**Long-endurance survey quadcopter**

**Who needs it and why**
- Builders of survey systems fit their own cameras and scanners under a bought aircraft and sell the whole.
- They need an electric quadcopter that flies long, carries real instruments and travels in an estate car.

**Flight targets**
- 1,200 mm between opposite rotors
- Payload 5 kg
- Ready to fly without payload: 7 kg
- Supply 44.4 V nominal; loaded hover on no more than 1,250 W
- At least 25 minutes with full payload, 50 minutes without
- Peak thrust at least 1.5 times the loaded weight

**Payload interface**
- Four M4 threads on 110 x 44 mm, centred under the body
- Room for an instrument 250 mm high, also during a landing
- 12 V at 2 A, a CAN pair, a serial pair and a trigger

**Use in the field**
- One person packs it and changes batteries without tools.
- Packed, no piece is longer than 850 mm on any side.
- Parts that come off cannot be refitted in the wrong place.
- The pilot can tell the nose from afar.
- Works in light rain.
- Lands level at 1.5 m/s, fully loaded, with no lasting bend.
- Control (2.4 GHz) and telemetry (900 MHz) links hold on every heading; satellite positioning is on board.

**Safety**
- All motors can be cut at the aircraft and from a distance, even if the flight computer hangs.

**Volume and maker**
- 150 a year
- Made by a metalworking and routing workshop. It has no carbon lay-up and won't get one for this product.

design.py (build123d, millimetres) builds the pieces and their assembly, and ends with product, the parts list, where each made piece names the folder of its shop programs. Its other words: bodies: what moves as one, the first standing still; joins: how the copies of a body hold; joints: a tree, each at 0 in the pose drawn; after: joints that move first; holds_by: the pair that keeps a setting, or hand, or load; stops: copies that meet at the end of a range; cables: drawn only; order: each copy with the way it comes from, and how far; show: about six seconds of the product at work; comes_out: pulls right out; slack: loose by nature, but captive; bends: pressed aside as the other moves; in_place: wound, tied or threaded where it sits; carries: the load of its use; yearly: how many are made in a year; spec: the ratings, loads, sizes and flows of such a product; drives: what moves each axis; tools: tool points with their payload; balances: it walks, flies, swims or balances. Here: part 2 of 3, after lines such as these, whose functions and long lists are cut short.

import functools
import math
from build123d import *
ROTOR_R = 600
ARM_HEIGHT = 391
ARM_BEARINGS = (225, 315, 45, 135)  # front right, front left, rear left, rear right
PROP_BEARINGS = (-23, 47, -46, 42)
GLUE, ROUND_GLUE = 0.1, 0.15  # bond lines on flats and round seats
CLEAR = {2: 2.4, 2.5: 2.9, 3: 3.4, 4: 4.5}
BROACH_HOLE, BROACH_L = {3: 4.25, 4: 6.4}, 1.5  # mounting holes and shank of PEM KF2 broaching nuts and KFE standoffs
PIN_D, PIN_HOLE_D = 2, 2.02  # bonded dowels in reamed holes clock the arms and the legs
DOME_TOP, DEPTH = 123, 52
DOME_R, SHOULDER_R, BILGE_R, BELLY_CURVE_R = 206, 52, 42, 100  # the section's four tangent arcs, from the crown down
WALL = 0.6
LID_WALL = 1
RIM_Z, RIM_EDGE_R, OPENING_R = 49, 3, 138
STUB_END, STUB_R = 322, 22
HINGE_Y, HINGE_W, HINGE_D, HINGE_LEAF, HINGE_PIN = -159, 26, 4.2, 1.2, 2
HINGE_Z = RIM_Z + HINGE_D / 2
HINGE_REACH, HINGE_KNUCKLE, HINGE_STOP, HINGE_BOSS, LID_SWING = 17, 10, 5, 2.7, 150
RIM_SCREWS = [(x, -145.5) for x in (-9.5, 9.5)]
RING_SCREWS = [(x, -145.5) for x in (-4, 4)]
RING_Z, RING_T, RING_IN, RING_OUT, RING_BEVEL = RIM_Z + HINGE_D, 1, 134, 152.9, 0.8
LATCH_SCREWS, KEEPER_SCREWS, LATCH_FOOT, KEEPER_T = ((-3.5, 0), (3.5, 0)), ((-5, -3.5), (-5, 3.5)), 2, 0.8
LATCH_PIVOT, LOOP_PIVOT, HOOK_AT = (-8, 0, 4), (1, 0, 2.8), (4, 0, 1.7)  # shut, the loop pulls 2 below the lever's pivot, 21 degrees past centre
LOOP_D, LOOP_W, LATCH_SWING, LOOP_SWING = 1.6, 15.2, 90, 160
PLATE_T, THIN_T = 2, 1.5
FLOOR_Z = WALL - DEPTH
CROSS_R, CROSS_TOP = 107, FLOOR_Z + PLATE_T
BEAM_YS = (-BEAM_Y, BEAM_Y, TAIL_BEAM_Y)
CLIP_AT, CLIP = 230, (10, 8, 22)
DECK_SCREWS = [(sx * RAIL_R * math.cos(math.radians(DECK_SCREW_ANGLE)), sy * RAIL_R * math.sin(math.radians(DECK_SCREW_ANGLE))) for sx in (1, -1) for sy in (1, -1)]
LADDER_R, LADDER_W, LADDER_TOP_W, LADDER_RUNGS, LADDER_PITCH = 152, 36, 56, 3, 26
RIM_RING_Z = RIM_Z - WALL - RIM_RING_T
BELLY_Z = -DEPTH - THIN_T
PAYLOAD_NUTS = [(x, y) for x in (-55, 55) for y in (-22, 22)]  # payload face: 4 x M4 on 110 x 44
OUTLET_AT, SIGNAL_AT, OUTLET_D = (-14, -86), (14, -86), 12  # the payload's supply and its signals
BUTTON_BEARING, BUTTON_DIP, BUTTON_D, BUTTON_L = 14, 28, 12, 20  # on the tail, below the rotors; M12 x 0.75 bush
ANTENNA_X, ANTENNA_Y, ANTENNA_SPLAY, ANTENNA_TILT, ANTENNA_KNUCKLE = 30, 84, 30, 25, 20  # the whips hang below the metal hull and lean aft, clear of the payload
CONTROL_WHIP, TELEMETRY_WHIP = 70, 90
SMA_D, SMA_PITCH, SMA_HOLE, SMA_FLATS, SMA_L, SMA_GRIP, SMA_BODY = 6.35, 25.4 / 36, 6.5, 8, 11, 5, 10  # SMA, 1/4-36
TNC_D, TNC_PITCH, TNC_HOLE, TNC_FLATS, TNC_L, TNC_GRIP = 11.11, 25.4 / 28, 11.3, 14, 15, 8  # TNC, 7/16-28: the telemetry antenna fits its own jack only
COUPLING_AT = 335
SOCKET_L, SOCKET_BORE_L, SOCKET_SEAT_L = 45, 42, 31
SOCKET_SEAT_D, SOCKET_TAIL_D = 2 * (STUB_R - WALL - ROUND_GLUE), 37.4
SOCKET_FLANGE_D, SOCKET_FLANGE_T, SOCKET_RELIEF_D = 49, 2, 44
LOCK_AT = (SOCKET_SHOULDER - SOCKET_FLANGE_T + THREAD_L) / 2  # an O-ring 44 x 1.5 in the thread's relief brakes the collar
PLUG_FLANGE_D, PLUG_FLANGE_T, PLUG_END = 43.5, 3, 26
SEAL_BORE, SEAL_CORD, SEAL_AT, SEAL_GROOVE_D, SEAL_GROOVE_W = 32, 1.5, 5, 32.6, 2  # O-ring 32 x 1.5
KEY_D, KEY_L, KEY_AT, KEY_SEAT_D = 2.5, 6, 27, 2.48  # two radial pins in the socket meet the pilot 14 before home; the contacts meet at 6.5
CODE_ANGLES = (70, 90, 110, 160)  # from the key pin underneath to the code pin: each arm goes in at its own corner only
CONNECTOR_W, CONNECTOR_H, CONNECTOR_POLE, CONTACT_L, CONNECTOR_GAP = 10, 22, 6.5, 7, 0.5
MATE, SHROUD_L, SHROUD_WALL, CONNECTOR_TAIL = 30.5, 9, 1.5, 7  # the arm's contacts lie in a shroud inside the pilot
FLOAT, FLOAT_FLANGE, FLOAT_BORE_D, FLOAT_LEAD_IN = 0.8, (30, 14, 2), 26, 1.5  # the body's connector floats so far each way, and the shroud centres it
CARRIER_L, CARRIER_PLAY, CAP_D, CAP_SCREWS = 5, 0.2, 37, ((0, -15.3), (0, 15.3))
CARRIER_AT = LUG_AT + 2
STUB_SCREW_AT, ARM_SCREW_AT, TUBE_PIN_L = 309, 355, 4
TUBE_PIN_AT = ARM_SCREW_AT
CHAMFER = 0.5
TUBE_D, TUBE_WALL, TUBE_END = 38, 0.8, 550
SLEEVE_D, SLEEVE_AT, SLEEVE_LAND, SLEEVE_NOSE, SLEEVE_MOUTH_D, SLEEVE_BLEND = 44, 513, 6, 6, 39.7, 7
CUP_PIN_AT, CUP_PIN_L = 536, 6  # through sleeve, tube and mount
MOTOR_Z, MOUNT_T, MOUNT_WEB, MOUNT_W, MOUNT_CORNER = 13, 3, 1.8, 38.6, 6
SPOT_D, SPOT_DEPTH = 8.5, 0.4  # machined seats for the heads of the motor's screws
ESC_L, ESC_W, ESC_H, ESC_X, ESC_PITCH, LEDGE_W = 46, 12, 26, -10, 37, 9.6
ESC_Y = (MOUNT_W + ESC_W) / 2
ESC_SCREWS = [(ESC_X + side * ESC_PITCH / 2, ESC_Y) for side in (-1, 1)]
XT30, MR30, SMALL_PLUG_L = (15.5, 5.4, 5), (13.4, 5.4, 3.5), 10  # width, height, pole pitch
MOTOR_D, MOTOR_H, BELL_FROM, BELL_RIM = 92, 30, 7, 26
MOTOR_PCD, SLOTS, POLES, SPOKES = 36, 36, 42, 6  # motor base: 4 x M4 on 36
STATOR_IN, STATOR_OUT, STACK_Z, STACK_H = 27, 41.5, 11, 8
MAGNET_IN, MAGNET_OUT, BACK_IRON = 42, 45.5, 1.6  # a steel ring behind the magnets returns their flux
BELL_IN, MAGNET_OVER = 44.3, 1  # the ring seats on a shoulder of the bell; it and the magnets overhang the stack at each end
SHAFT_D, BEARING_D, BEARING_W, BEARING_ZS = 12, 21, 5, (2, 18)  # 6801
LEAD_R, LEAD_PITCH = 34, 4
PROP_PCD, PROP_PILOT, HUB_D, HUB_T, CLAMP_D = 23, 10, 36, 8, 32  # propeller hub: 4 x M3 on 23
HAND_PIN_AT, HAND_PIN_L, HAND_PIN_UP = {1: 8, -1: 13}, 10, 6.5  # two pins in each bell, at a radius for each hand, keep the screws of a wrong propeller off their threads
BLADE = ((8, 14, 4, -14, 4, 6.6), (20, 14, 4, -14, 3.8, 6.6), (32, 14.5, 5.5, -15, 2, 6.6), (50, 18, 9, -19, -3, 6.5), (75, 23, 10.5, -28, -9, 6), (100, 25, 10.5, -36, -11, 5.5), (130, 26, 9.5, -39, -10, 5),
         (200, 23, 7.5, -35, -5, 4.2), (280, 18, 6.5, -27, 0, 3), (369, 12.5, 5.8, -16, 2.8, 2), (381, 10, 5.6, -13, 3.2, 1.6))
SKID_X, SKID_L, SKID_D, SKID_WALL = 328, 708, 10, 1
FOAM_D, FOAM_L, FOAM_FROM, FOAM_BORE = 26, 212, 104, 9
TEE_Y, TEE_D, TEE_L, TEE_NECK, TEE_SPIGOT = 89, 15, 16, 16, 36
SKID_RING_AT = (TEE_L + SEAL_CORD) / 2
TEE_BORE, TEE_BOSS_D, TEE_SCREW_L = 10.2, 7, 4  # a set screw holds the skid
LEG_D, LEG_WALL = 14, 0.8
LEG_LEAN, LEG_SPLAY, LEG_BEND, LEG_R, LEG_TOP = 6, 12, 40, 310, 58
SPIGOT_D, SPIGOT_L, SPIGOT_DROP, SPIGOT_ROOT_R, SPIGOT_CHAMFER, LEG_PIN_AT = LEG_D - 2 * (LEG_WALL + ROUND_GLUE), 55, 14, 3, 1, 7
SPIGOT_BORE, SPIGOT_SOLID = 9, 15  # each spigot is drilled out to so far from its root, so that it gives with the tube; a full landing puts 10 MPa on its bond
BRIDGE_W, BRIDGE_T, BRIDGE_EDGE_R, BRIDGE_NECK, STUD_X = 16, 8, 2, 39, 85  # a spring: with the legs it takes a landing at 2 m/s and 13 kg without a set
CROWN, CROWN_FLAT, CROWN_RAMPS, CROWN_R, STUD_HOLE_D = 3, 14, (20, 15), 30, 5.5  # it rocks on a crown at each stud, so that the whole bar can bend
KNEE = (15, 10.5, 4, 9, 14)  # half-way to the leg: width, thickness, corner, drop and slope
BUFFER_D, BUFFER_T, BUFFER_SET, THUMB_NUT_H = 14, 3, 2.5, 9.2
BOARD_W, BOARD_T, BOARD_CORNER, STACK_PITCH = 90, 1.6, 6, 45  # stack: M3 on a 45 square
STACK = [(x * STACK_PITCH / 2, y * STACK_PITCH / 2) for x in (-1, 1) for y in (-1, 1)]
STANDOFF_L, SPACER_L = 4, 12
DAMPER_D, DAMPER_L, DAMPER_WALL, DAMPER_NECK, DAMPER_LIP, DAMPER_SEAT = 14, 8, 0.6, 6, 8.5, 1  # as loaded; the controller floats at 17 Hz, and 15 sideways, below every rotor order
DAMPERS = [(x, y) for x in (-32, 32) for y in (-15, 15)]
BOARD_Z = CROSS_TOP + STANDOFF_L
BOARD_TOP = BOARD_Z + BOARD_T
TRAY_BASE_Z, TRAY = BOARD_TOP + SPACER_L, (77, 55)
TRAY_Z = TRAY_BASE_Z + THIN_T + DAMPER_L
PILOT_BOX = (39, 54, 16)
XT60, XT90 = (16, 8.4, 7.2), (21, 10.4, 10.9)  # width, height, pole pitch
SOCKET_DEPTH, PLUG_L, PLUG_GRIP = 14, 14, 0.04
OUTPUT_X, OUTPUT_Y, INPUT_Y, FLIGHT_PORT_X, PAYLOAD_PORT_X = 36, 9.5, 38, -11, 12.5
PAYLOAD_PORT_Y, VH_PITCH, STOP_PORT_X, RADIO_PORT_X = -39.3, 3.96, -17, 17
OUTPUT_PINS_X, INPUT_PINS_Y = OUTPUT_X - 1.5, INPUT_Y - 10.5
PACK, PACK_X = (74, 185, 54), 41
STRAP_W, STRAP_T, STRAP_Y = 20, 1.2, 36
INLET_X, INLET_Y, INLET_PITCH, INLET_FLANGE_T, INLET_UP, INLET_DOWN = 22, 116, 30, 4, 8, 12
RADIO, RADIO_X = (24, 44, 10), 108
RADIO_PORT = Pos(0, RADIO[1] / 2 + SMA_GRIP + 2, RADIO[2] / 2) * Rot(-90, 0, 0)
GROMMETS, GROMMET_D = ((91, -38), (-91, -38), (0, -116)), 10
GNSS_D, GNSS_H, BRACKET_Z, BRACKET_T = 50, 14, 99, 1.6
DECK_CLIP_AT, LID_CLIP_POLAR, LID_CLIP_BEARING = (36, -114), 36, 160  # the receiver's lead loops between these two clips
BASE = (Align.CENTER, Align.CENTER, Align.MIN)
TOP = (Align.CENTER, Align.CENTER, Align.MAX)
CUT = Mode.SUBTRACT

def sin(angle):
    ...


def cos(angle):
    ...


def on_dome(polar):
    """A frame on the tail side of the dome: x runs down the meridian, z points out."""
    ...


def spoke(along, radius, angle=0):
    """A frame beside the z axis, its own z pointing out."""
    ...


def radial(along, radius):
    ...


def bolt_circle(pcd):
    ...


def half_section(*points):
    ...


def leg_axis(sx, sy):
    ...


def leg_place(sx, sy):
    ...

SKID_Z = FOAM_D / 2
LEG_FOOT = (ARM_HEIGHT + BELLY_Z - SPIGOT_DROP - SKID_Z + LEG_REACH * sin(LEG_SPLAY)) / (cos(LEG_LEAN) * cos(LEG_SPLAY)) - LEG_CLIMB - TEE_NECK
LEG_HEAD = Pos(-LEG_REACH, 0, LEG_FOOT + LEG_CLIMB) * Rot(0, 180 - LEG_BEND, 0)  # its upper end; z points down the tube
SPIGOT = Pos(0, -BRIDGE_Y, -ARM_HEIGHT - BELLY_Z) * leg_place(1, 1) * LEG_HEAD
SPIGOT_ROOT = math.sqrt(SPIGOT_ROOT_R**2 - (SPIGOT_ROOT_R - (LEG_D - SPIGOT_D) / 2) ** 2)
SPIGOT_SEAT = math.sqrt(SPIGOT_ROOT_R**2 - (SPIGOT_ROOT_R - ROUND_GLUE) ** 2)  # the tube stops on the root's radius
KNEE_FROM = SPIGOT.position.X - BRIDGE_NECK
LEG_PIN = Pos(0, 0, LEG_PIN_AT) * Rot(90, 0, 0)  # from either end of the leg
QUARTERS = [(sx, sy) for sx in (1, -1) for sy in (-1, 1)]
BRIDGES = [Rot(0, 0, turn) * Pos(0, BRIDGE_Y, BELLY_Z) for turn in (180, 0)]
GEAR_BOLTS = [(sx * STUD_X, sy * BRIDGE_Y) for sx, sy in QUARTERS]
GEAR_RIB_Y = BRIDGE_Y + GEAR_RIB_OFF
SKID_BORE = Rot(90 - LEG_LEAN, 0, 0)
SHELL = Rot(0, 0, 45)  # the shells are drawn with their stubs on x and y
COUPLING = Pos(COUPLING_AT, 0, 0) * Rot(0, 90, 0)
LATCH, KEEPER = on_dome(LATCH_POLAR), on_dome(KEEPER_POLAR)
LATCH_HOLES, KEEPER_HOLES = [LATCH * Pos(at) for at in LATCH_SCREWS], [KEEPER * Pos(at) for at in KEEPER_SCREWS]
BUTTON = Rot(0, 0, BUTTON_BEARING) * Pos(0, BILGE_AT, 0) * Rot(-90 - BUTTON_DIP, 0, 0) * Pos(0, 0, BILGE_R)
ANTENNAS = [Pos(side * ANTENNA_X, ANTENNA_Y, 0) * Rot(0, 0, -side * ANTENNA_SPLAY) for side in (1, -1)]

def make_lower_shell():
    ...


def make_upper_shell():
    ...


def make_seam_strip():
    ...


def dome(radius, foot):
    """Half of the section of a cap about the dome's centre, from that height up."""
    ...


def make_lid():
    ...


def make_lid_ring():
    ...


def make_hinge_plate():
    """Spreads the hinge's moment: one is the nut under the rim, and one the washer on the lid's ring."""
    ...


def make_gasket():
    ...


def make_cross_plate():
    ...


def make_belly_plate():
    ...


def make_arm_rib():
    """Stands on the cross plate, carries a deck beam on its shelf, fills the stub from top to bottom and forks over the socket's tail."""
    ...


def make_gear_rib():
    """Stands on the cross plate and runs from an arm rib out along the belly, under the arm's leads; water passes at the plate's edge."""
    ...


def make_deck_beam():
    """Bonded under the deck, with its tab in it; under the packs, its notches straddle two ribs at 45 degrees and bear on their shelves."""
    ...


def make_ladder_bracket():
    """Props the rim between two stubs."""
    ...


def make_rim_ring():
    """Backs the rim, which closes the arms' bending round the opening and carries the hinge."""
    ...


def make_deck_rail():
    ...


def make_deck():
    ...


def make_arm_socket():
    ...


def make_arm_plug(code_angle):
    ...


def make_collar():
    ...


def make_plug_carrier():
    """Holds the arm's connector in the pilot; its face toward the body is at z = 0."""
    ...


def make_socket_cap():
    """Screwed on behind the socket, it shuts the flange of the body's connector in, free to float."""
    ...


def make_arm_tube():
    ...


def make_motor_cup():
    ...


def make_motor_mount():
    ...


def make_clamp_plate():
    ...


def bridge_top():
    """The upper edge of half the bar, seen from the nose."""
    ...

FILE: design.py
def knee_sections():
    """From the bar to the leg: frame, width, thickness and corner radius."""
    width, thick, corner, drop, slope = KNEE
    return ((Pos(KNEE_FROM, 0, -CROWN - BRIDGE_T / 2) * Rot(0, 90, 0), BRIDGE_W, BRIDGE_T, BRIDGE_EDGE_R),
            (Pos(KNEE_FROM + BRIDGE_NECK / 2, 0, -drop) * Rot(0, 90 + slope, 0), width, thick, corner),
            (Plane((SPIGOT * Pos(0, 0, SPIGOT_SEAT - SPIGOT_ROOT)).position, x_dir=Vector(0, 1, 0).cross(Plane(SPIGOT).z_dir), z_dir=Plane(SPIGOT).z_dir).location, LEG_D, LEG_D, LEG_D / 2 - 0.2))


def bridge_blank():
    """A flat bar under the belly that flows into the round of a leg at each end."""
    with BuildPart() as bridge:
        with BuildSketch(Plane.XZ):
            with BuildLine():
                add(bridge_top())
                Polyline((KNEE_FROM, -CROWN), (KNEE_FROM, -CROWN - BRIDGE_T), (0, -CROWN - BRIDGE_T), (0, -CROWN))
            make_face()
        extrude(amount=BRIDGE_W / 2, both=True)
        fillet([e for face in bridge.faces().filter_by(Plane.XZ) for e in face.edges() if e.bounding_box().size.X > 0.01], BRIDGE_EDGE_R)
        for place, width, thick, corner in knee_sections():
            with BuildSketch(Plane(place)):
                RectangleRounded(thick, width, corner)
        loft()
        with BuildSketch(Plane(SPIGOT * Rot(90, 0, 0))):
            with BuildLine():
                radius, shoulder = SPIGOT_D / 2, (LEG_D / 2, SPIGOT_SEAT - SPIGOT_ROOT)
                RadiusArc(shoulder, (radius, SPIGOT_SEAT), SPIGOT_ROOT_R)
                Polyline((radius, SPIGOT_SEAT), (radius, SPIGOT_L - SPIGOT_CHAMFER), (radius - SPIGOT_CHAMFER, SPIGOT_L), (0, SPIGOT_L), (0, shoulder[1]), shoulder)
            make_face()
        revolve(axis=Axis(SPIGOT))
        mirror(about=Plane.YZ)
    return bridge.part


def make_gear_bridge():
    with BuildPart() as holes:
        with Locations(SPIGOT * LEG_PIN):
            Cylinder(PIN_HOLE_D / 2, LEG_D)
        with Locations(SPIGOT * Pos(0, 0, SPIGOT_SOLID)):
            Cylinder(SPIGOT_BORE / 2, SPIGOT_L, align=BASE)
        mirror(about=Plane.YZ)
    with BuildPart() as bridge:
        add(bridge_blank())
        with GridLocations(2 * STUD_X, 0, 2, 1):
            Hole(STUD_HOLE_D / 2, CROWN + BRIDGE_T)
        add(holes.part, mode=CUT)
    return bridge.part


def make_leg():
    """Rises along z from the tee and bends toward -x."""
    with BuildPart() as leg:
        with BuildLine(Plane.XZ) as path:
            Line((0, 0), (0, LEG_FOOT))
            JernArc((0, LEG_FOOT), (0, 1), LEG_R, LEG_BEND)
            top = (LEG_R * (cos(LEG_BEND) - 1), LEG_FOOT + LEG_R * sin(LEG_BEND))
            PolarLine(top, LEG_TOP, 90 + LEG_BEND)
        with BuildSketch():
            Circle(LEG_D / 2)
            Circle(LEG_D / 2 - LEG_WALL, mode=CUT)
        sweep(path=path.line)
        with Locations(LEG_PIN, LEG_HEAD * LEG_PIN):
            Cylinder(PIN_HOLE_D / 2, 2 * LEG_D, mode=CUT)
    return leg.part


def tee_blank():
    with BuildPart() as tee:
        with Locations(SKID_BORE):
            Cylinder(TEE_D / 2, TEE_L)
        Cylinder(LEG_D / 2, TEE_NECK, align=BASE)
        Cylinder(SPIGOT_D / 2, TEE_NECK + TEE_SPIGOT, align=BASE)
        chamfer(tee.edges().sort_by(Axis.Z)[-1], SPIGOT_CHAMFER)
        Cylinder(TEE_BOSS_D / 2, SKID_D + 2 * TEE_SCREW_L, rotation=(0, 90, 0))
        fillet(tee.edges(Select.NEW), 0.5)
    return tee.part


def make_tee():
    """Tapped from both sides, so that one casting serves left and right."""
    with BuildPart() as tee:
        add(tee_blank())
        with Locations(SKID_BORE):
            Cylinder(TEE_BORE / 2, 2 * TEE_L, mode=CUT)
        Cylinder(3 / 2, 2 * TEE_D, rotation=(0, 90, 0), mode=CUT)
        with Locations(Pos(0, 0, TEE_NECK) * LEG_PIN):
            Cylinder(PIN_HOLE_D / 2, LEG_D, mode=CUT)
        with Locations((0, 0, TEE_NECK + SPIGOT_SOLID)):
            Cylinder(SPIGOT_BORE / 2, TEE_SPIGOT, align=BASE, mode=CUT)
    return tee.part


def plain_tube(outside, bore, length):
    with BuildPart() as tube:
        with BuildSketch():
            Circle(outside / 2)
            Circle(bore / 2, mode=CUT)
        extrude(amount=length)
    return tube.part


def make_skid():
    return plain_tube(SKID_D, SKID_D - 2 * SKID_WALL, SKID_L)


def make_skid_sleeve():
    return plain_tube(FOAM_D, FOAM_BORE, FOAM_L)


# ---------------------------------------------------------------- board and carriers of the avionics


def make_power_board():
    with BuildPart() as board:
        with BuildSketch():
            RectangleRounded(BOARD_W, BOARD_W, BOARD_CORNER)
            with Locations(*STACK):
                Circle(3.2 / 2, mode=CUT)
            with GridLocations(2 * OUTPUT_PINS_X, 2 * OUTPUT_Y, 2, 2):
                with GridLocations(0, XT60[2], 1, 2):
                    Circle(2.7 / 2, mode=CUT)  # XT60PW pins
            with Locations((0, INPUT_PINS_Y)):
                with GridLocations(XT90[2], 0, 2, 1):
                    Circle(3.8 / 2, mode=CUT)  # XT90PW pins
            with Locations((PAYLOAD_PORT_X, PAYLOAD_PORT_Y)):
                with GridLocations(VH_PITCH, 0, 2, 1):
                    Circle(1.7 / 2, mode=CUT)  # JST VH pins
        extrude(amount=BOARD_T)
    return board.part


def make_controller_tray():
    """One is screwed to the stack; the other floats on the rubber mounts and carries the flight controller."""
    with BuildPart() as tray:
        with BuildSketch():
            RectangleRounded(*TRAY, 10)
            RectangleRounded(26, 38, 5, mode=CUT)
            for places, d in ((STACK, CLEAR[3]), (DAMPERS, DAMPER_NECK)):
                with Locations(*places):
                    Circle(d / 2, mode=CUT)
        extrude(amount=THIN_T)
    return tray.part


def make_receiver_bracket():
    """Hangs the satellite receiver under the lid's crown by three pads."""
    shelf, crown = GNSS_D / 2 + 2, DOME_R - LID_WALL - GLUE
    with BuildPart() as legs:
        revolve(dome(crown, BRACKET_Z))
        Cylinder(shelf, 2 * DOME_TOP, mode=CUT)
        Cylinder(shelf + 12, 2 * DOME_TOP, mode=Mode.INTERSECT)
        with BuildPart(mode=CUT):
            revolve(dome(crown - BRACKET_T, BRACKET_Z - 1))
            Cylinder(shelf + BRACKET_T, 2 * DOME_TOP, mode=CUT)
        with BuildSketch():
            with PolarLocations(shelf + 5, 3, 90):
                Rectangle(20, 16)
        extrude(amount=DOME_TOP, mode=Mode.INTERSECT)
    with BuildPart() as bracket:
        with Locations((0, 0, BRACKET_Z)):
            Cylinder(shelf + BRACKET_T, BRACKET_T, align=BASE)
            Cylinder(12, BRACKET_T, align=BASE, mode=CUT)
        add(legs.part)
    return bracket.part


# ---------------------------------------------------------------- bought: motor, propeller, speed controller


def make_motor_base():
    with BuildPart() as base:
        Cylinder(MOTOR_PCD / 2 + 5, 7, align=BASE)
        Cylinder(BEARING_D / 2 + 2.5, BEARING_ZS[1] + BEARING_W, align=BASE)
        with Locations((0, 0, STACK_Z)):
            Cylinder(STATOR_IN, STACK_H, align=BASE)
            Cylinder(STATOR_IN - 2, STACK_H, align=BASE, mode=CUT)
            with PolarLocations(19, SPOKES):
                Box(14, 3, STACK_H, align=BASE)
        with Locations((0, 5 - LEAD_R, 2)):
            Box(4 * LEAD_PITCH, 18, 4, align=BASE)
        Cylinder(BEARING_D / 2 - 1, MOTOR_H, align=BASE, mode=CUT)
        Cylinder(BEARING_D / 2, BEARING_ZS[0] + BEARING_W, align=BASE, mode=CUT)
        with Locations((0, 0, BEARING_ZS[1])):
            Cylinder(BEARING_D / 2, BEARING_W, align=BASE, mode=CUT)
        with PolarLocations(MOTOR_PCD / 2, 4, 45):
            Cylinder(4 / 2, 7, align=BASE, mode=CUT)
    return base.part


def make_motor_stator():
    with BuildPart() as core:
        with BuildSketch(Plane.XY.offset(STACK_Z)):
            Circle(STATOR_IN + 2.5)
            with PolarLocations((STATOR_IN + STATOR_OUT) / 2, SLOTS):
                Rectangle(STATOR_OUT - STATOR_IN - 1, 2.2)
            with PolarLocations(STATOR_OUT - 0.7, SLOTS):
                Rectangle(1.2, 5.6)
            Circle(STATOR_IN, mode=CUT)
        extrude(amount=STACK_H)
    return core.part


def make_motor_winding():
    with BuildPart() as coil:
        with BuildSketch(Plane.YZ.offset(STATOR_IN + 3)):
            with Locations((0, STACK_Z + STACK_H / 2)):
                SlotOverall(STACK_H + 5, 4.8, rotation=90)
                Rectangle(2.2, STACK_H, mode=CUT)
        extrude(amount=STATOR_OUT - STATOR_IN - 4.6)
    with BuildPart() as winding:
        with BuildSketch(Plane.XY.offset(STACK_Z - 3)):
            Circle(STATOR_IN + 6)
            Circle(STATOR_IN + 4, mode=CUT)
        extrude(amount=1.5)
        with PolarLocations(0, SLOTS):
            add(coil.part)
    return winding.part


def make_motor_bearing():
    with BuildPart() as bearing:
        add(plain_tube(BEARING_D, SHAFT_D, BEARING_W))
        for z in (-0.7, BEARING_W - 0.3):
            with Locations((0, 0, z)):
                add(plain_tube(BEARING_D - 2.6, SHAFT_D + 2.8, 1), mode=CUT)
    return bearing.part


def make_motor_magnets():
    with BuildPart() as magnets:
        with BuildSketch(Plane.XY.offset(STACK_Z - MAGNET_OVER)):
            Circle(MAGNET_OUT)
            Circle(MAGNET_OUT - BACK_IRON, mode=CUT)
            with PolarLocations(MAGNET_IN + 1, POLES):
                Rectangle(2, 5)
        extrude(amount=STACK_H + 2 * MAGNET_OVER)
    return magnets.part


def make_motor_bell():
    rim, top, shaft, shoulder = MOTOR_D / 2, BEARING_ZS[1] + BEARING_W, (SHAFT_D - 0.06) / 2, STACK_Z + STACK_H + MAGNET_OVER
    with BuildPart() as bell:
        revolve(half_section((HUB_D / 2 - 3, BELL_RIM), (rim - 4, BELL_RIM - 2.5), (rim - 4, BELL_RIM), (HUB_D / 2 - 3, MOTOR_H - 1)))
        with BuildSketch():
            with PolarLocations(rim / 2, SPOKES):
                Rectangle(rim, 7)
        extrude(amount=MOTOR_H, mode=Mode.INTERSECT)
        revolve(half_section((MAGNET_OUT, BELL_FROM), (rim, BELL_FROM), (rim, BELL_RIM - 1), (rim - 1, BELL_RIM), (rim - 5, BELL_RIM), (rim - 5, BELL_RIM - 2.5), (BELL_IN, BELL_RIM - 2.5),
                             (BELL_IN, shoulder), (MAGNET_OUT, shoulder)))
        revolve(half_section((3, 0.8), (shaft + 1.2, 0.8), (shaft + 1.2, BEARING_ZS[0] - 0.05), (shaft, BEARING_ZS[0] - 0.05), (shaft, top), (shaft + 1.2, top), (shaft + 1.2, top + 1), (HUB_D / 2 - 2, top + 1),
                             (HUB_D / 2 - 2, MOTOR_H), (PROP_PILOT / 2 - 0.05, MOTOR_H), (PROP_PILOT / 2 - 0.05, MOTOR_H + 2.5), (PROP_PILOT / 2 - 0.55, MOTOR_H + 3), (3, MOTOR_H + 3)))
        with Locations((0, 0, MOTOR_H)):
            with PolarLocations(PROP_PCD / 2, 4, 45):
                Cylinder(3 / 2, MOTOR_H - top, align=TOP, mode=CUT)
            for at in HAND_PIN_AT.values():  # drilled for both hands, and pinned for one
                with GridLocations(2 * at, 0, 2, 1):
                    Cylinder(PIN_HOLE_D / 2, HAND_PIN_L - HAND_PIN_UP, align=TOP, mode=CUT)
    return bell.part


def blade_row(r):
    """The blade's sizes at a radius, on a smooth curve through the table."""
    k = max(i for i in range(len(BLADE) - 1) if BLADE[i][0] <= r)
    a, b = BLADE[k], BLADE[k + 1]
    before, after = BLADE[max(k - 1, 0)], BLADE[min(k + 2, len(BLADE) - 1)]
    step = b[0] - a[0]
    t = (r - a[0]) / step

    def slope(p, q, s, i):
        rates = [(v[i] - u[i]) / (v[0] - u[0]) for u, v in ((p, q), (q, s)) if u is not v]
        return 2 * rates[0] * rates[-1] / (rates[0] + rates[-1]) if rates[0] * rates[-1] > 0 else 0

    return [(1 + 2 * t) * (1 - t) ** 2 * a[i] + t * (1 - t) ** 2 * step * slope(before, a, b, i) + t * t * (3 - 2 * t) * b[i] + t * t * (t - 1) * step * slope(a, b, after, i) for i in range(1, 6)]


def aerofoil(r, hand):
    lead_y, lead_z, trail_y, trail_z, thick = blade_row(r)
    camber = 0.035 * (lead_y - trail_y) * min(max(r - HUB_D / 2, 0) / 60, 1)
    points = []
    for k in range(-6, 7):
        u = (1 - cos(30 * k)) / 2
        half = 1.3 * thick * math.sqrt(u) * (1 - u) + 0.25 * u
        points.append(Vector(r, hand * (lead_y + (trail_y - lead_y) * u), lead_z + (trail_z - lead_z) * u + 4 * camber * u * (1 - u) + math.copysign(half, k)))
    return Wire([Edge.make_spline(points), Edge.make_line(points[-1], points[0])])


def make_propeller(hand):
    root, tip, count = BLADE[0][0], BLADE[-1][0], 30
    blade = Solid.make_loft([aerofoil(root + (tip - root) * k / count, hand) for k in range(count + 1)])
    with BuildPart() as propeller:
        Cylinder(HUB_D / 2, HUB_T, align=BASE)
        with PolarLocations(0, 2):
            add(blade)
        Cylinder(PROP_PILOT / 2, HUB_T, align=BASE, mode=CUT)
        with PolarLocations(PROP_PCD / 2, 4, 45):
            Cylinder(3.2 / 2, HUB_T, align=BASE, mode=CUT)
        with GridLocations(2 * HAND_PIN_AT[hand], 0, 2, 1):
            Cylinder(CLEAR[2] / 2, HAND_PIN_UP + 0.5, align=BASE, mode=CUT)
    return propeller.part


def esc_sockets():
    """The supply's and the motor's, on the controller's outer end."""
    return [Pos(ESC_L / 2, side * (ESC_W - XT30[1]) / 2, z) * Rot(0, 90, 0) for side, z in ((-1, 1 + XT30[0] / 2 - ESC_H), (1, -1 - MR30[0] / 2))]


def make_speed_controller():
    """Hangs by its upper edge, its back against the mount and its fins outward."""
    with BuildPart() as case:
        Box(ESC_L, ESC_W, ESC_H, align=TOP)
        with Locations(*[(-5, ESC_W / 2, -z) for z in range(9, ESC_H, 4)]):
            Box(ESC_L - 10, 5, 2, mode=CUT)
        with GridLocations(ESC_PITCH, 0, 2, 1):
            Hole(3 / 2, 7)
        for place, size in zip(esc_sockets(), (XT30, MR30)):
            extrude(place * keyed(size[0] - 2, size[1] - 2), -8, mode=CUT)
    return case.part


# ---------------------------------------------------------------- bought: hinge and latch


def hinge_leaf(side):
    """About the pin's axis; side -1 lies on the rim, 1 under the lid's ring."""
    with BuildPart() as leaf:
        with BuildSketch(Plane.XY.offset(side * HINGE_D / 2)):
            Rectangle(HINGE_W, HINGE_REACH, align=(Align.CENTER, Align.MIN))
            with Locations(*[(x, y - HINGE_Y) for x, y in RIM_SCREWS]):
                Circle(CLEAR[2] / 2 if side < 0 else 2.2, mode=CUT)
        extrude(amount=-side * HINGE_LEAF)
        Cylinder(HINGE_D / 2, HINGE_W, rotation=(0, 90, 0))
    return leaf.part


def make_hinge_leaf():
    """With the pin, and a tail on each knuckle that stops the open flap."""
    with BuildPart() as leaf:
        add(hinge_leaf(-1))
        with BuildSketch(Plane.YZ):
            back = HINGE_D / 2
            Polygon((-1, 0), (back, 0), (back, back), (HINGE_STOP, back), (HINGE_STOP, back + HINGE_LEAF), (-1, back + HINGE_LEAF), align=None, rotation=LID_SWING)
        extrude(amount=HINGE_W / 2, both=True)
        Box(HINGE_KNUCKLE + 0.2, HINGE_D + 1.2, 2 * HINGE_D, mode=CUT)
        Box(HINGE_KNUCKLE + 0.2, HINGE_REACH, 2 * HINGE_D, align=(Align.CENTER, Align.MAX, Align.CENTER), mode=CUT)
        Cylinder(HINGE_PIN / 2, HINGE_W, rotation=(0, 90, 0))
    return leaf.part


def make_hinge_flap():
    with BuildPart() as flap:
        add(hinge_leaf(1))
        with GridLocations(HINGE_KNUCKLE + HINGE_W, 0, 2, 1):
            Box(HINGE_W, HINGE_D + 1.2, HINGE_D + 1, mode=CUT)
        Cylinder(HINGE_PIN / 2, HINGE_W, rotation=(0, 90, 0), mode=CUT)
        with Locations(*[(x, y - HINGE_Y, HINGE_D / 2) for x, y in RING_SCREWS]):
            Cylinder(2, HINGE_BOSS, align=TOP)
            Hole(2 / 2, HINGE_BOSS)
    return flap.part


def make_latch_base():
    """The keeper lies toward -x; the shut lever rests on the post at the other end."""
    with BuildPart() as base:
        Box(20, 9, LATCH_FOOT, align=BASE)
        with Locations((LATCH_PIVOT[0], 0, 0)):
            Box(4, 9, LATCH_PIVOT[2], align=BASE)
        with Locations(LATCH_PIVOT):
            Cylinder(2, 9, rotation=(90, 0, 0))
            Cylinder(1.03, 9, rotation=(90, 0, 0), mode=CUT)
        with Locations((9, 0, 0)):
            Box(2, 9, 5, align=BASE)
        with Locations(*LATCH_SCREWS):
            Cylinder(2 / 2, LATCH_FOOT, align=BASE, mode=CUT)
    return base.part


def make_latch_lever():
    """A channel that points away from the keeper, with the loop's eyes in its flanks."""
    x, _, z = LATCH_PIVOT
    with BuildPart() as lever:
        with BuildSketch(Plane.XZ):
            with Locations((x, z)):
                Circle(2)
            Polygon((x, z - 2), (-1, 0.8), (4, 0.8), (11, 5), (17, 5), (17, z + 2), (x, z + 2), align=None)
        extrude(amount=5.6, both=True)
        Box(40, 9.4, 10, mode=CUT)
        with Locations((x, 0, 0)):
            Box(6, 9.4, 20, mode=CUT)
        with Locations(LATCH_PIVOT):
            Cylinder(1, 11.2, rotation=(90, 0, 0))
        with Locations(LOOP_PIVOT):
            Cylinder(LOOP_D / 2 + 0.05, 11.2, rotation=(90, 0, 0), mode=CUT)
    return lever.part


def make_latch_loop():
    """Spring wire, from the lever's eyes round the keeper's hook."""
    eye, bar, side = Vector(LOOP_PIVOT), (LATCH.inverse() * KEEPER * Pos(HOOK_AT) * Pos(0.1, 0, 0)).position, Vector(0, 1, 0)
    with BuildPart() as loop:
        with BuildLine(Plane(eye, x_dir=bar - eye, z_dir=(bar - eye).cross(side))) as wire:
            reach = (bar - eye).length
            FilletPolyline((0, 4.7), (0, LOOP_W / 2), (reach, LOOP_W / 2), (reach, -LOOP_W / 2), (0, -LOOP_W / 2), (0, -4.7), radius=1.6)
        with BuildSketch(Plane(wire.wire() @ 0, z_dir=wire.wire() % 0)):
            Circle(LOOP_D / 2)
        sweep(path=wire.wire())
    return loop.part


def make_latch_keeper():
    """A plate whose lower end curls back over the loop."""
    x, _, z = HOOK_AT
    with BuildPart() as keeper:
        with BuildSketch():
            with Locations((-3.5, 0)):
                RectangleRounded(9, 12, 1)
            with Locations(*KEEPER_SCREWS):
                Circle(CLEAR[2] / 2, mode=CUT)
        extrude(amount=KEEPER_T)
        with BuildSketch(Plane.XZ):
            with Locations((x - 4, z)):
                SlotCenterToCenter(8, 2 * z)
                SlotCenterToCenter(8, 2 * (z - KEEPER_T), mode=CUT)
            with Locations((x - 1.2, KEEPER_T)):
                Rectangle(20, 4, align=(Align.MAX, Align.MIN), mode=CUT)
            Rectangle(20, 4, align=(Align.MAX, Align.CENTER), mode=CUT)
        extrude(amount=4, both=True)
    return keeper.part


# ---------------------------------------------------------------- bought: plugs, cells and avionics


def keyed(width, height):
    """The outline of an XT plug: two corners are cut off, so that it goes in one way only."""
    with BuildSketch() as outline:
        Rectangle(width, height)
        chamfer(outline.vertices().group_by(Axis.X)[0], height / 4)
    return outline.sketch


def make_board_socket(size, pin, behind):
    """It lies on the board; its two pins leave its back and turn down through the board."""
    with BuildPart() as socket:
        Box(*size[:2], SOCKET_DEPTH, align=BASE)
        extrude(Pos(0, 0, SOCKET_DEPTH) * keyed(size[0] - 2, size[1] - 2), -8, mode=CUT)
        with GridLocations(size[2], 0, 2, 1):
            Box(pin + 0.4, pin + 0.4, behind + pin / 2 + 0.2, align=TOP)
            with Locations(Pos(0, 0, -behind) * Rot(90, 0, 0)):
                Cylinder(pin / 2, size[1] / 2 + BOARD_T + 1.4, align=BASE)
    return socket.part


def make_lead_plug(size, length=PLUG_L):
    with BuildPart() as plug:
        extrude(keyed(*size[:2]), length)
        extrude(keyed(size[0] - 2 + PLUG_GRIP, size[1] - 2 + PLUG_GRIP), -7.5)
    return plug.part


def make_pack_inlet():
    with BuildPart() as inlet:
        with BuildSketch():
            SlotCenterToCenter(INLET_PITCH - 4, XT90[1] + 4)
            with GridLocations(INLET_PITCH, 0, 2, 1):
                Circle(2.5 / 2, mode=CUT)
        extrude(amount=-INLET_FLANGE_T)
        with BuildSketch(Plane.XY.offset(-INLET_DOWN)):
            RectangleRounded(XT90[0] + 2, XT90[1] + 2, 1.5)
        extrude(amount=INLET_DOWN + INLET_UP)
        extrude(Pos(0, 0, INLET_UP) * keyed(XT90[0] - 2, XT90[1] - 2), -8, mode=CUT)
    return inlet.part


CONTACTS = (([(-CONNECTOR_POLE, 0)], 4), ([(CONNECTOR_POLE, 0)], 3), ([(0, -2), (0, 2)], 1.2))  # two power poles of unlike size, and a signal pair

def make_arm_connector():
    """Pins in a flared shroud; the mating face is at z = 0."""
    with BuildPart() as connector:
        with BuildSketch(Plane.XY.offset(-SHROUD_L)):
            RectangleRounded(CONNECTOR_H + 2 * SHROUD_WALL, CONNECTOR_W + 2 * SHROUD_WALL, 2 + SHROUD_WALL)
        extrude(amount=SHROUD_L + MATE - CARRIER_AT)
        with BuildSketch():
            RectangleRounded(CONNECTOR_H + 0.1, CONNECTOR_W + 0.1, 2)
        extrude(amount=-SHROUD_L, mode=CUT)
        chamfer(connector.faces().sort_by(Axis.Z)[0].inner_wires().edges(), CHAMFER)
        with BuildSketch():
            RectangleRounded(CONNECTOR_H, CONNECTOR_W, 2)
        extrude(amount=MATE - CARRIER_AT + CONNECTOR_TAIL)
        for places, d in CONTACTS:
            with Locations(*places):
                Cylinder(d / 2, CONTACT_L - d / 2, align=TOP)
                with Locations((0, 0, d / 2 - CONTACT_L)):
                    Cone(d / 4, d / 2, d / 2, align=TOP)
    return connector.part


def make_body_connector():
    """Sprung sockets in a tapered nose, on a flange; the mating face is at z = 0."""
    flange = SOCKET_L + CARRIER_PLAY - MATE - CONNECTOR_GAP
    with BuildPart() as connector:
        with BuildSketch():
            RectangleRounded(CONNECTOR_H, CONNECTOR_W, 2)
        extrude(amount=-flange - CONNECTOR_TAIL)
        chamfer(connector.edges().group_by(Axis.Z)[-1], FLOAT_LEAD_IN)
        with BuildSketch(Plane.XY.offset(-flange)):
            RectangleRounded(*FLOAT_FLANGE[:2], 3)
        extrude(amount=-FLOAT_FLANGE[2])
        for places, d in CONTACTS:
            with Locations(*places):
                CounterSinkHole(d / 2 + 0.03, d / 2 + 0.4, CONTACT_L + 1, 90)
    return connector.part


def make_payload_outlet():
    with BuildPart() as outlet:
        Cylinder(OUTLET_D / 2 + 3, 2, align=BASE)
        with Locations((0, 0, -WALL - THIN_T)):
            Cylinder(OUTLET_D / 2, 10, align=BASE)
            Cylinder(OUTLET_D / 2 - 1.5, 6, align=BASE, mode=CUT)
    return outlet.part


def rounded_case(size, corner):
    with BuildPart() as case:
        with BuildSketch():
            RectangleRounded(*size[:2], corner)
        extrude(amount=size[2])
        chamfer(case.edges().group_by(Axis.Z)[-1], 1)
    return case.part


def make_battery_pack():
    with BuildPart() as pack:
        Box(*PACK, align=BASE)
        fillet(pack.edges().filter_by(Axis.Y).group_by(Axis.Z)[-1], 4)
    return pack.part


def make_pack_strap():
    with BuildPart() as strap:
        with BuildSketch(Plane.XZ) as loop:
            for grow, mode in ((STRAP_T, Mode.ADD), (0, CUT)):
                with BuildSketch(mode=mode) as outline:
                    with Locations((0, -grow)):
                        Rectangle(PACK[0] + 2 * grow, PACK[2] + PLATE_T + 2 * grow, align=(Align.CENTER, Align.MIN))
                    fillet(outline.vertices().group_by(Axis.Y)[-1], 4 + grow)
        extrude(amount=STRAP_W / 2, both=True)
    return strap.part


def make_flight_controller():
    with BuildPart() as controller:
        add(rounded_case(PILOT_BOX, 3))
        for x, y, width, depth in [(sx * PILOT_BOX[0] / 2, y, 4, 9) for sx in (-1, 1) for y in (-12, 0, 12)] + [(x, -PILOT_BOX[1] / 2, 9, 4) for x in (-11, 0, 11)]:
            with Locations((x, y, PILOT_BOX[2] / 2)):
                Box(width, depth, 4.4, mode=CUT)  # JST GH sockets
    return controller.part


def make_radio():
    """Its SMA socket points to the tail."""
    with BuildPart() as radio:
        add(rounded_case(RADIO, 2))
        with Locations(RADIO_PORT):
            Cylinder(SMA_D / 2, SMA_GRIP + 2, align=TOP)
    return radio.part


def make_antenna_plug():
    """The socket's end is at z = 0."""
    with BuildPart() as plug:
        with Locations((0, 0, -SMA_GRIP)):
            add(make_nut(SMA_D, SMA_FLATS, SMA_GRIP + 1))
        Cylinder(SMA_D / 2, 2, align=BASE)
        Cylinder(2, SMA_BODY, align=BASE)
    return plug.part


def make_antenna_jack(d, flats, length):
    """Its flange bears on z = 0, and its thread points down."""
    with BuildPart() as jack:
        with BuildSketch():
            RegularPolygon(flats / 2, 6, major_radius=False)
        extrude(amount=2)
        Cylinder(2, SMA_BODY, align=BASE)
        Cylinder(d / 2, length, align=TOP)
    return jack.part


def make_antenna(whip, d, ferrule, grip):
    """A knurled ferrule, a knuckle, and a tapered rubber whip that leans toward +y; the jack's end is at z = 0."""
    with BuildPart() as antenna:
        with Locations((0, 0, grip)):
            Cylinder(ferrule / 2, ANTENNA_KNUCKLE, align=TOP)
            Hole(d / 2, grip)
        with Locations(Pos(0, 0, grip - ANTENNA_KNUCKLE) * Rot(180 + ANTENNA_TILT, 0, 0)):
            Cylinder(5, 10, rotation=(0, 90, 0))
            Cone(4, 3, whip, align=BASE)
        fillet(antenna.edges().filter_by(GeomType.CIRCLE).sort_by(Axis.Z)[0], 2)
    return antenna.part


def make_satellite_receiver():
    with BuildPart() as receiver:
        Cylinder(GNSS_D / 2, GNSS_H, align=BASE)
        fillet(receiver.edges().sort_by(Axis.Z)[-1], 5)
    return receiver.part


def make_stop_button():
    """Its bezel stands on z = 0."""
    with BuildPart() as button:
        Cylinder(BUTTON_D / 2 + 1, 1.5, align=BASE)
        chamfer(button.edges().sort_by(Axis.Z)[-1], 1)
        Cylinder(4.5, 3.5, align=BASE)
        Cylinder(BUTTON_D / 2, BUTTON_L - 4, align=TOP)
        Box(6, 0.6, BUTTON_L, align=TOP)
    return button.part


def make_stack_spacer():
    """M3, male below and female above."""
    with BuildPart() as spacer:
        with BuildSketch():
            RegularPolygon(2.75, 6, major_radius=False)
        extrude(amount=SPACER_L)
        Cylinder(3 / 2, 6, align=TOP)
        with Locations((0, 0, SPACER_L)):
            Hole(3 / 2, SPACER_L - 3)
    return spacer.part


def make_rubber_mount():
    """A thin hollow ball about z = 0, with a neck and a lip at each end that button into the trays."""
    belly, neck, lip, seat = DAMPER_L - 2 * DAMPER_SEAT, DAMPER_NECK / 2, DAMPER_LIP / 2, DAMPER_L / 2
    with BuildPart() as ball:
        with BuildSketch(Plane.XZ):
            SlotOverall(DAMPER_D, belly)
            Polygon((0, 0), (neck + 0.5, 0), (neck + 0.5, seat - DAMPER_SEAT), (lip, seat), (neck, seat), (neck, seat + THIN_T), (lip, seat + THIN_T), (neck, seat + 2 * THIN_T), (0, seat + 2 * THIN_T), align=None)
            mirror(about=Plane.XZ)
            SlotOverall(DAMPER_D - 2 * DAMPER_WALL, belly - 2 * DAMPER_WALL, mode=CUT)
            with Locations((neck - 1, 0)):
                Rectangle(2 * DAMPER_D, 2 * DAMPER_D, align=(Align.MAX, Align.CENTER), mode=CUT)
        revolve()
    return ball.part


def make_grommet():
    with BuildPart() as grommet:
        neck, lip = GROMMET_D / 2, GROMMET_D / 2 + 2
        revolve(half_section((3, -1.5), (lip, -1.5), (lip, 0), (neck, 0), (neck, PLATE_T), (lip, PLATE_T), (lip, PLATE_T + 1.5), (3, PLATE_T + 1.5)))
    return grommet.part


def make_cable_clip():
    """Its adhesive foot lies on y = 0; the leads are pushed in through the slit in its back."""
    with BuildPart() as clip:
        Box(*CLIP, align=(Align.CENTER, Align.MIN, Align.CENTER))
        with Locations((0, 1, 0)):
            Box(CLIP[0], CLIP[1] - 2, CLIP[2] - 2, align=(Align.CENTER, Align.MIN, Align.CENTER), mode=CUT)
            Box(CLIP[0], CLIP[1], 2, align=(Align.CENTER, Align.MIN, Align.CENTER), mode=CUT)
    return clip.part


def make_skid_plug():
    with BuildPart() as plug:
        Cylinder(SKID_D / 2, 2, align=BASE)
        fillet(plug.edges().sort_by(Axis.Z)[-1], 1.2)
        Cylinder(SKID_D / 2 - SKID_WALL + 0.2, 8, align=TOP)
    return plug.part


# ---------------------------------------------------------------- standard parts


def make_screw(d, length, head, high, crown=0):
    """Under the head is z = 0. A crown gives a button or pan head."""
    with BuildPart() as screw:
        if crown:
            with BuildSketch(Plane.XZ):
                with BuildLine():
                    RadiusArc((crown / 2, high), (head / 2, 0.15 * high), 0.6 * head)
                    Polyline((head / 2, 0.15 * high), (head / 2, 0), (0, 0), (0, high), (crown / 2, high))
                make_face()
            revolve()
        else:
            Cylinder(head / 2, high, align=BASE)
        Cylinder(d / 2, length, align=TOP)
        with BuildSketch(Plane.XY.offset(high)):
            RegularPolygon(0.3 * d if crown else 0.4 * d, 6, major_radius=False)
        extrude(amount=-0.55 * high, mode=CUT)
    return screw.part


def make_set_screw(d, length):
    with BuildPart() as screw:
        Cylinder(d / 2, length, align=TOP)
        with BuildSketch():
            RegularPolygon(d / 4, 6, major_radius=False)
        extrude(amount=-length / 2, mode=CUT)
    return screw.part


def make_nut(d, flats, high):
    with BuildPart() as nut:
        with BuildSketch():
            RegularPolygon(flats / 2, 6, major_radius=False)
            Circle(d / 2, mode=CUT)
        extrude(amount=high)
    return nut.part


def make_stepped_nut(d, *steps):
    """Round nuts: each step is a diameter and the heights between which it lies."""
    with BuildPart() as nut:
        for outside, low, high in steps:
            with Locations((0, 0, low)):
                Cylinder(outside / 2, high - low, align=BASE)
        Cylinder(d / 2, 40, mode=CUT)
    return nut.part


def make_broaching_nut(d, outside, high):
    """The knurl of its shank, 4.68 across on M3 and 6.68 on M4, cuts into the hole; it is drawn at its root"""
    return make_stepped_nut(d, (BROACH_HOLE[d] + 0.05, -BROACH_L, 0), (outside, 0, high))


def make_pin(d, length):
    with BuildPart() as pin:
        Cylinder(d / 2, length, align=BASE)
        chamfer(pin.edges().filter_by(GeomType.CIRCLE), d / 10)
    return pin.part


def make_o_ring(bore, cord):
    with BuildPart() as ring:
        Torus((bore + cord) / 2, cord / 2)
    return ring.part


# ---------------------------------------------------------------- places

AIR = Pos(0, 0, ARM_HEIGHT)
FLIP = Rot(180, 0, 0)
ARMS = [AIR * Rot(0, 0, bearing) for bearing in ARM_BEARINGS]
JOINTS = [arm * COUPLING for arm in ARMS]
CUPS = [arm * Pos(ROTOR_R, 0, 0) for arm in ARMS]
MOTORS = [cup * Pos(0, 0, MOTOR_Z) for cup in CUPS]
BELLS = [motor * Rot(0, 0, blade - arm) for motor, blade, arm in zip(MOTORS, PROP_BEARINGS, ARM_BEARINGS)]
PROPS = [bell * Pos(0, 0, MOTOR_H) for bell in BELLS]
HINGE = AIR * Pos(0, HINGE_Y, HINGE_Z)
TEES = [leg_axis(sx, sy) * Rot(0, 0, 90 - 90 * sx * sy) for sx, sy in QUARTERS]
LEG_PINS = [leg_place(*quarter) * end * LEG_PIN for quarter in QUARTERS for end in (LEG_HEAD, Pos())]
SIDES = (1, -1)
TEE_SCREWS = [tee * Rot(0, 90 * sx * sy, 0) * Pos(0, 0, SKID_D / 2 + TEE_SCREW_L) for tee, (sx, sy) in zip(TEES, QUARTERS)]
OUTPUTS = [AIR * Plane((sx * OUTPUT_X, sy * OUTPUT_Y, BOARD_TOP + XT60[1] / 2), x_dir=(0, sx, 0), z_dir=(sx, 0, 0)).location for sx, sy in ((-1, -1), (1, -1), (1, 1), (-1, 1))]
INPUT = AIR * Plane((0, INPUT_Y, BOARD_TOP + XT90[1] / 2), x_dir=(-1, 0, 0), z_dir=(0, 1, 0)).location
INLETS = [AIR * Pos(side * INLET_X, INLET_Y, 0) for side in SIDES]
CONTROLLERS = [cup * Pos(ESC_X, ESC_Y, MOTOR_Z - MOUNT_T) for cup in CUPS]
RADIOS = [AIR * Pos(side * RADIO_X, 0, PLATE_T) for side in SIDES]
DECK_CLIP = Pos(*DECK_CLIP_AT, PLATE_T) * Rot(90, 0, 0)
LID_CLIP = Rot(0, 0, LID_CLIP_BEARING) * on_dome(LID_CLIP_POLAR) * Pos(0, 0, -LID_WALL - 0.4) * Rot(0, 0, 90) * Rot(-90, 0, 0)


def along_skid(sx, y, way):
    return Plane((sx * SKID_X, y, SKID_Z), x_dir=(1, 0, 0), z_dir=(0, way, 0)).location


if __name__ == "__main__":
    rib, gear_rib, ladder, rail, strip = make_arm_rib(), make_gear_rib(), make_ladder_bracket(), make_deck_rail(), make_seam_strip()
    socket, cap, collar, carrier = make_arm_socket(), make_socket_cap(), make_collar(), make_plug_carrier()
    tube, cup, mount, clamp_plate = make_arm_tube(), make_motor_cup(), make_motor_mount(), make_clamp_plate()
    bridge, leg, tee, skid, sleeve, skid_plug = make_gear_bridge(), make_leg(), make_tee(), make_skid(), make_skid_sleeve(), make_skid_plug()
    base, stator, winding, bearing = make_motor_base(), make_motor_stator(), make_motor_winding(), make_motor_bearing()
    bell, magnets, esc, left_prop, right_prop = make_motor_bell(), make_motor_magnets(), make_speed_controller(), make_propeller(1), make_propeller(-1)
    body_connector, arm_connector = make_body_connector(), make_arm_connector()
    supply_plug, phase_plug = make_lead_plug(XT30, SMALL_PLUG_L), make_lead_plug(MR30, SMALL_PLUG_L)
    output, output_plug, inlet, big_plug = make_board_socket(XT60, 2.4, OUTPUT_X - OUTPUT_PINS_X), make_lead_plug(XT60), make_pack_inlet(), make_lead_plug(XT90)
    pack, strap, spacer, damper = make_battery_pack(), make_pack_strap(), make_stack_spacer(), make_rubber_mount()
    beam, tray, outlet, radio = make_deck_beam(), make_controller_tray(), make_payload_outlet(), make_radio()
    antenna_plug, hand_pin = make_antenna_plug(), make_pin(PIN_D, HAND_PIN_L)
    m2x3, m2x4, m2x5, m2x8 = (make_screw(2, length, 4, 1.6, 2.4) for length in (3, 4, 5, 8))
    m3x4, m3x6, m3x8, m3x16 = (make_screw(3, length, 5.7, 1.65, 2.3) for length in (4, 6, 8, 16))
    m4x10 = make_screw(4, 10, 7.6, 2.2, 3.1)
    inlet_screw, tee_screw, stud = make_screw(2.5, 6, 4.7, 1.4, 1.9), make_set_screw(3, TEE_SCREW_L), make_screw(4, 35, 7, 4)
    rail_nut, payload_nut, standoff = make_broaching_nut(3, 5.56, 1.5), make_broaching_nut(4, 8.74, 2), make_broaching_nut(3, 5.56, STANDOFF_L)
    thumb_nut, m2_nut = make_stepped_nut(4, (8, 0, 5.2), (16, 5.2, THUMB_NUT_H)), make_nut(2, 4, 1.6)
    key, tube_pin, cup_pin, leg_pin = make_pin(KEY_D, KEY_L), make_pin(PIN_D, TUBE_PIN_L), make_pin(PIN_D, CUP_PIN_L), make_pin(PIN_D, LEG_D)
    seal, lock_ring, skid_ring = make_o_ring(SEAL_BORE, SEAL_CORD), make_o_ring(SOCKET_RELIEF_D, SEAL_CORD), make_o_ring(9.5, 1.5)
    grommet, clip, buffer, hinge_plate = make_grommet(), make_cable_clip(), plain_tube(BUFFER_D, 4.2, BUFFER_T), make_hinge_plate()

    assembly = Compound(children=[
        AIR * SHELL * make_lower_shell(),  # Lower shell-1
        AIR * SHELL * make_upper_shell(),  # Upper shell-1
        *[arm * strip for arm in ARMS],  # Seam strip
        AIR * Pos(0, 0, FLOOR_Z) * make_cross_plate(),  # Cross plate-1
        *[AIR * Pos(*at, CROSS_TOP) * payload_nut for at in PAYLOAD_NUTS],  # Payload nut
        *[AIR * Pos(*at, CROSS_TOP) * standoff for at in STACK],  # Board standoff
        *[arm * Pos(0, THIN_T / 2, 0) * Rot(90, 0, 0) * rib for arm in ARMS],  # Arm rib
        *[AIR * Rot(0, 0, turn) * Pos(0, side * GEAR_RIB_Y + THIN_T / 2, 0) * Rot(90, 0, 0) * gear_rib for turn in (0, 180) for side in SIDES],  # Gear rib
        *[AIR * Pos(0, y + PLATE_T / 2, 0) * Rot(90, 0, 0) * beam for y in BEAM_YS],  # Deck beam
        *[arm * Rot(180 * (1 - k % 2), 0, 0) * Pos(CLIP_AT, THIN_T / 2, 0) * clip for k, arm in enumerate(ARMS)],  # Cable clip
        *[AIR * Rot(0, 0, 90 * k) * Pos(0, -LADDER_R, 0) * Rot(90, 0, 0) * ladder for k in range(4)],  # Ladder bracket
        *[AIR * Rot(0, 0, turn) * Pos(0, 0, -PLATE_T) * rail for turn in (0, 180)],  # Deck rail
        *[AIR * Pos(*at, -PLATE_T) * FLIP * rail_nut for at in DECK_SCREWS],  # Rail nut
        AIR * Pos(*OUTLET_AT, FLOOR_Z) * outlet,  # Payload outlet-1
        AIR * Pos(*SIGNAL_AT, FLOOR_Z) * outlet,  # Signal outlet-1
        AIR * ANTENNAS[0] * Pos(0, 0, FLOOR_Z) * make_antenna_jack(SMA_D, SMA_FLATS, SMA_L),  # Control jack-1
        AIR * ANTENNAS[1] * Pos(0, 0, FLOOR_Z) * make_antenna_jack(TNC_D, TNC_FLATS, TNC_L),  # Telemetry jack-1
        AIR * ANTENNAS[0] * Pos(0, 0, BELLY_Z) * FLIP * make_nut(SMA_D, SMA_FLATS, 1.6),  # Control nut-1
        AIR * ANTENNAS[1] * Pos(0, 0, BELLY_Z) * FLIP * make_nut(TNC_D, TNC_FLATS, 2),  # Telemetry nut-1
        AIR * ANTENNAS[0] * Pos(0, 0, FLOOR_Z - SMA_L) * make_antenna(CONTROL_WHIP, SMA_D, 9, SMA_GRIP),  # Control antenna-1
        AIR * ANTENNAS[1] * Pos(0, 0, FLOOR_Z - TNC_L) * make_antenna(TELEMETRY_WHIP, TNC_D, 14.5, TNC_GRIP),  # Telemetry antenna-1
        AIR * BUTTON * make_stop_button(),  # Stop button-1
        AIR * BUTTON * Pos(0, 0, -WALL - 0.75) * FLIP * make_nut(BUTTON_D, 14, 2),  # Button nut-1
        *[joint * socket for joint in JOINTS],  # Arm socket
        *[joint * spoke(-KEY_AT, STUB_R - KEY_L) * key for joint in JOINTS],  # Key pin
        *[joint * spoke(-KEY_AT, SOCKET_SEAT_D / 2 - GLUE - KEY_L, angle) * key for joint, angle in zip(JOINTS, CODE_ANGLES)],  # Code pin
        *[joint * Pos(0, 0, -LOCK_AT) * lock_ring for joint in JOINTS],  # Lock ring
        *[joint * Pos(0, 0, -SOCKET_L) * cap for joint in JOINTS],  # Socket cap
        *[joint * Pos(*at, -SOCKET_L - CARRIER_L) * FLIP * m2x8 for joint in JOINTS for at in CAP_SCREWS],  # Cap screw
        *[joint * Pos(0, 0, -MATE - CONNECTOR_GAP) * body_connector for joint in JOINTS],  # Body connector
        *[joint * place * m3x4 for joint in JOINTS for place in radial(STUB_SCREW_AT - COUPLING_AT, STUB_R)],  # Stub screw
        AIR * Pos(0, 0, BELLY_Z) * make_belly_plate(),  # Belly plate-1
        *[AIR * place * bridge for place in BRIDGES],  # Gear bridge
        *[AIR * Pos(*at, CROSS_TOP) * stud for at in GEAR_BOLTS],  # Gear stud
        *[AIR * Pos(*at, BELLY_Z - CROWN - BRIDGE_T - BUFFER_T) * buffer for at in GEAR_BOLTS],  # Gear buffer
        *[AIR * Pos(*at, BELLY_Z - CROWN - BRIDGE_T - BUFFER_SET - THUMB_NUT_H) * thumb_nut for at in GEAR_BOLTS],  # Thumb nut
        *[leg_place(*quarter) * leg for quarter in QUARTERS],  # Leg
        *[place * tee for place in TEES],  # Tee
        *[place * Pos(0, 0, -LEG_D / 2) * leg_pin for place in LEG_PINS],  # Leg pin
        *[place * tee_screw for place in TEE_SCREWS],  # Tee screw
        *[along_skid(sx, -SKID_L / 2, 1) * skid for sx in SIDES],  # Skid
        *[along_skid(sx, sy * TEE_Y + way * SKID_RING_AT, 1) * skid_ring for sx, sy in QUARTERS for way in (-sy, sy)],  # Skid ring
        *[along_skid(sx, sy * FOAM_FROM, sy) * sleeve for sx, sy in QUARTERS],  # Skid sleeve
        *[along_skid(sx, sy * SKID_L / 2, sy) * skid_plug for sx, sy in QUARTERS],  # Skid plug
        AIR * Pos(0, 0, BOARD_Z) * make_power_board(),  # Power board-1
        *[place * output for place in OUTPUTS],  # Arm output
        *[place * Pos(0, 0, SOCKET_DEPTH) * output_plug for place in OUTPUTS],  # Arm lead plug
        INPUT * make_board_socket(XT90, 3.5, INPUT_Y - INPUT_PINS_Y),  # Board input-1
        INPUT * Pos(0, 0, SOCKET_DEPTH) * big_plug,  # Main plug-1
        *[AIR * Pos(*at, BOARD_TOP) * spacer for at in STACK],  # Stack spacer
        *[AIR * Pos(*at, TRAY_Z - DAMPER_L / 2) * damper for at in DAMPERS],  # Rubber mount
        *[AIR * Pos(0, 0, z) * tray for z in (TRAY_Z, TRAY_BASE_Z)],  # Controller tray
        *[AIR * Pos(*at, TRAY_BASE_Z + THIN_T) * m3x6 for at in STACK],  # Tray screw
        AIR * Pos(0, 0, TRAY_Z + THIN_T) * make_flight_controller(),  # Flight controller-1
        AIR * make_deck(),  # Deck-1
        *[AIR * Pos(*at, 0) * grommet for at in GROMMETS],  # Grommet
        AIR * DECK_CLIP * clip,  # Deck clip-1
        *[AIR * Pos(*at, PLATE_T) * m3x6 for at in DECK_SCREWS],  # Deck screw
        *[place * inlet for place in INLETS],  # Pack inlet
        *[place * Pos(side * INLET_PITCH / 2, 0, PLATE_T) * inlet_screw for place in INLETS for side in SIDES],  # Inlet screw
        *[place * Pos(0, 0, INLET_UP) * big_plug for place in INLETS],  # Pack plug
        *[AIR * Pos(side * PACK_X, 0, PLATE_T) * pack for side in SIDES],  # Battery pack
        *[AIR * Pos(sx * PACK_X, sy * STRAP_Y, 0) * strap for sx, sy in QUARTERS],  # Pack strap
        RADIOS[0] * radio,  # Control radio-1
        RADIOS[1] * radio,  # Telemetry radio-1
        *[place * RADIO_PORT * antenna_plug for place in RADIOS],  # Antenna plug
        AIR * Pos(0, 0, RIM_RING_Z) * make_rim_ring(),  # Rim ring-1
        AIR * Pos(0, 0, RIM_Z) * make_gasket(),  # Gasket-1
        HINGE * make_hinge_leaf(),  # Hinge leaf-1
        HINGE * make_hinge_flap(),  # Hinge flap-1
        *[AIR * Pos(*at, RIM_Z + HINGE_LEAF) * m2x5 for at in RIM_SCREWS],  # Leaf screw
        *[AIR * Pos(0, 0, z) * hinge_plate for z in (RIM_RING_Z - PLATE_T, RING_Z + RING_T)],  # Hinge plate
        *[AIR * Pos(*at, RING_Z + RING_T + PLATE_T) * m2x5 for at in RING_SCREWS],  # Flap screw
        AIR * LATCH * make_latch_base(),  # Latch base-1
        AIR * LATCH * make_latch_lever(),  # Latch lever-1
        AIR * LATCH * make_latch_loop(),  # Latch loop-1
        *[AIR * place * Pos(0, 0, -WALL - 0.03) * FLIP * m2x3 for place in LATCH_HOLES],  # Latch screw
        AIR * make_lid(),  # Lid-1
        AIR * Pos(0, 0, RING_Z) * make_lid_ring(),  # Lid ring-1
        AIR * LID_CLIP * clip,  # Lid clip-1
        AIR * KEEPER * make_latch_keeper(),  # Latch keeper-1
        *[AIR * place * Pos(0, 0, KEEPER_T) * m2x4 for place in KEEPER_HOLES],  # Keeper screw
        *[AIR * place * Pos(0, 0, -LID_WALL - 0.15) * FLIP * m2_nut for place in KEEPER_HOLES],  # Keeper nut
        AIR * make_receiver_bracket(),  # Receiver bracket-1
        AIR * Pos(0, 0, BRACKET_Z + BRACKET_T) * make_satellite_receiver(),  # Satellite receiver-1
        JOINTS[0] * make_arm_plug(CODE_ANGLES[0]),  # Front right plug-1
        JOINTS[1] * make_arm_plug(CODE_ANGLES[1]),  # Front left plug-1
        JOINTS[2] * make_arm_plug(CODE_ANGLES[2]),  # Rear left plug-1
        JOINTS[3] * make_arm_plug(CODE_ANGLES[3]),  # Rear right plug-1
        *[joint * Pos(0, 0, -SEAL_AT) * seal for joint in JOINTS],  # Coupling seal
        *[joint * Pos(0, 0, -CARRIER_AT) * carrier for joint in JOINTS],  # Plug carrier
        *[joint * Pos(0, 0, -MATE) * arm_connector for joint in JOINTS],  # Arm connector
        *[joint * collar for joint in JOINTS],  # Collar
        *[joint * Pos(0, 0, PLUG_FLANGE_T) * tube for joint in JOINTS[:2]],  # Front tube
        *[joint * Pos(0, 0, PLUG_FLANGE_T) * tube for joint in JOINTS[2:]],  # Rear tube
        *[joint * place * m3x4 for joint in JOINTS for place in radial(ARM_SCREW_AT - COUPLING_AT, TUBE_D / 2)],  # Tube screw
        *[joint * spoke(TUBE_PIN_AT - COUPLING_AT, TUBE_D / 2 - TUBE_PIN_L) * tube_pin for joint in JOINTS],  # Tube pin
        *[place * cup for place in CUPS[:2]],  # Front cup
        *[place * cup for place in CUPS[2:]],  # Rear cup
        *[arm * Pos(CUP_PIN_AT, 0, -SLEEVE_D / 2) * cup_pin for arm in ARMS],  # Cup pin
        *[place * mount for place in CUPS],  # Motor mount
        *[place * esc for place in CONTROLLERS],  # Speed controller
        *[place * Pos(*at, MOTOR_Z) * m3x8 for place in CUPS for at in ESC_SCREWS],  # Controller screw
        *[place * esc_sockets()[0] * supply_plug for place in CONTROLLERS],  # Supply plug
        *[place * esc_sockets()[1] * phase_plug for place in CONTROLLERS],  # Phase plug
        *[place * hole * Pos(0, 0, SPOT_DEPTH - MOUNT_T) * FLIP * m4x10 for place in MOTORS for hole in bolt_circle(MOTOR_PCD)],  # Motor screw
        *[place * base for place in MOTORS],  # Motor base
        *[place * stator for place in MOTORS],  # Motor stator
        *[place * winding for place in MOTORS],  # Motor winding
        *[place * Pos(0, 0, z) * bearing for place in MOTORS for z in BEARING_ZS],  # Motor bearing
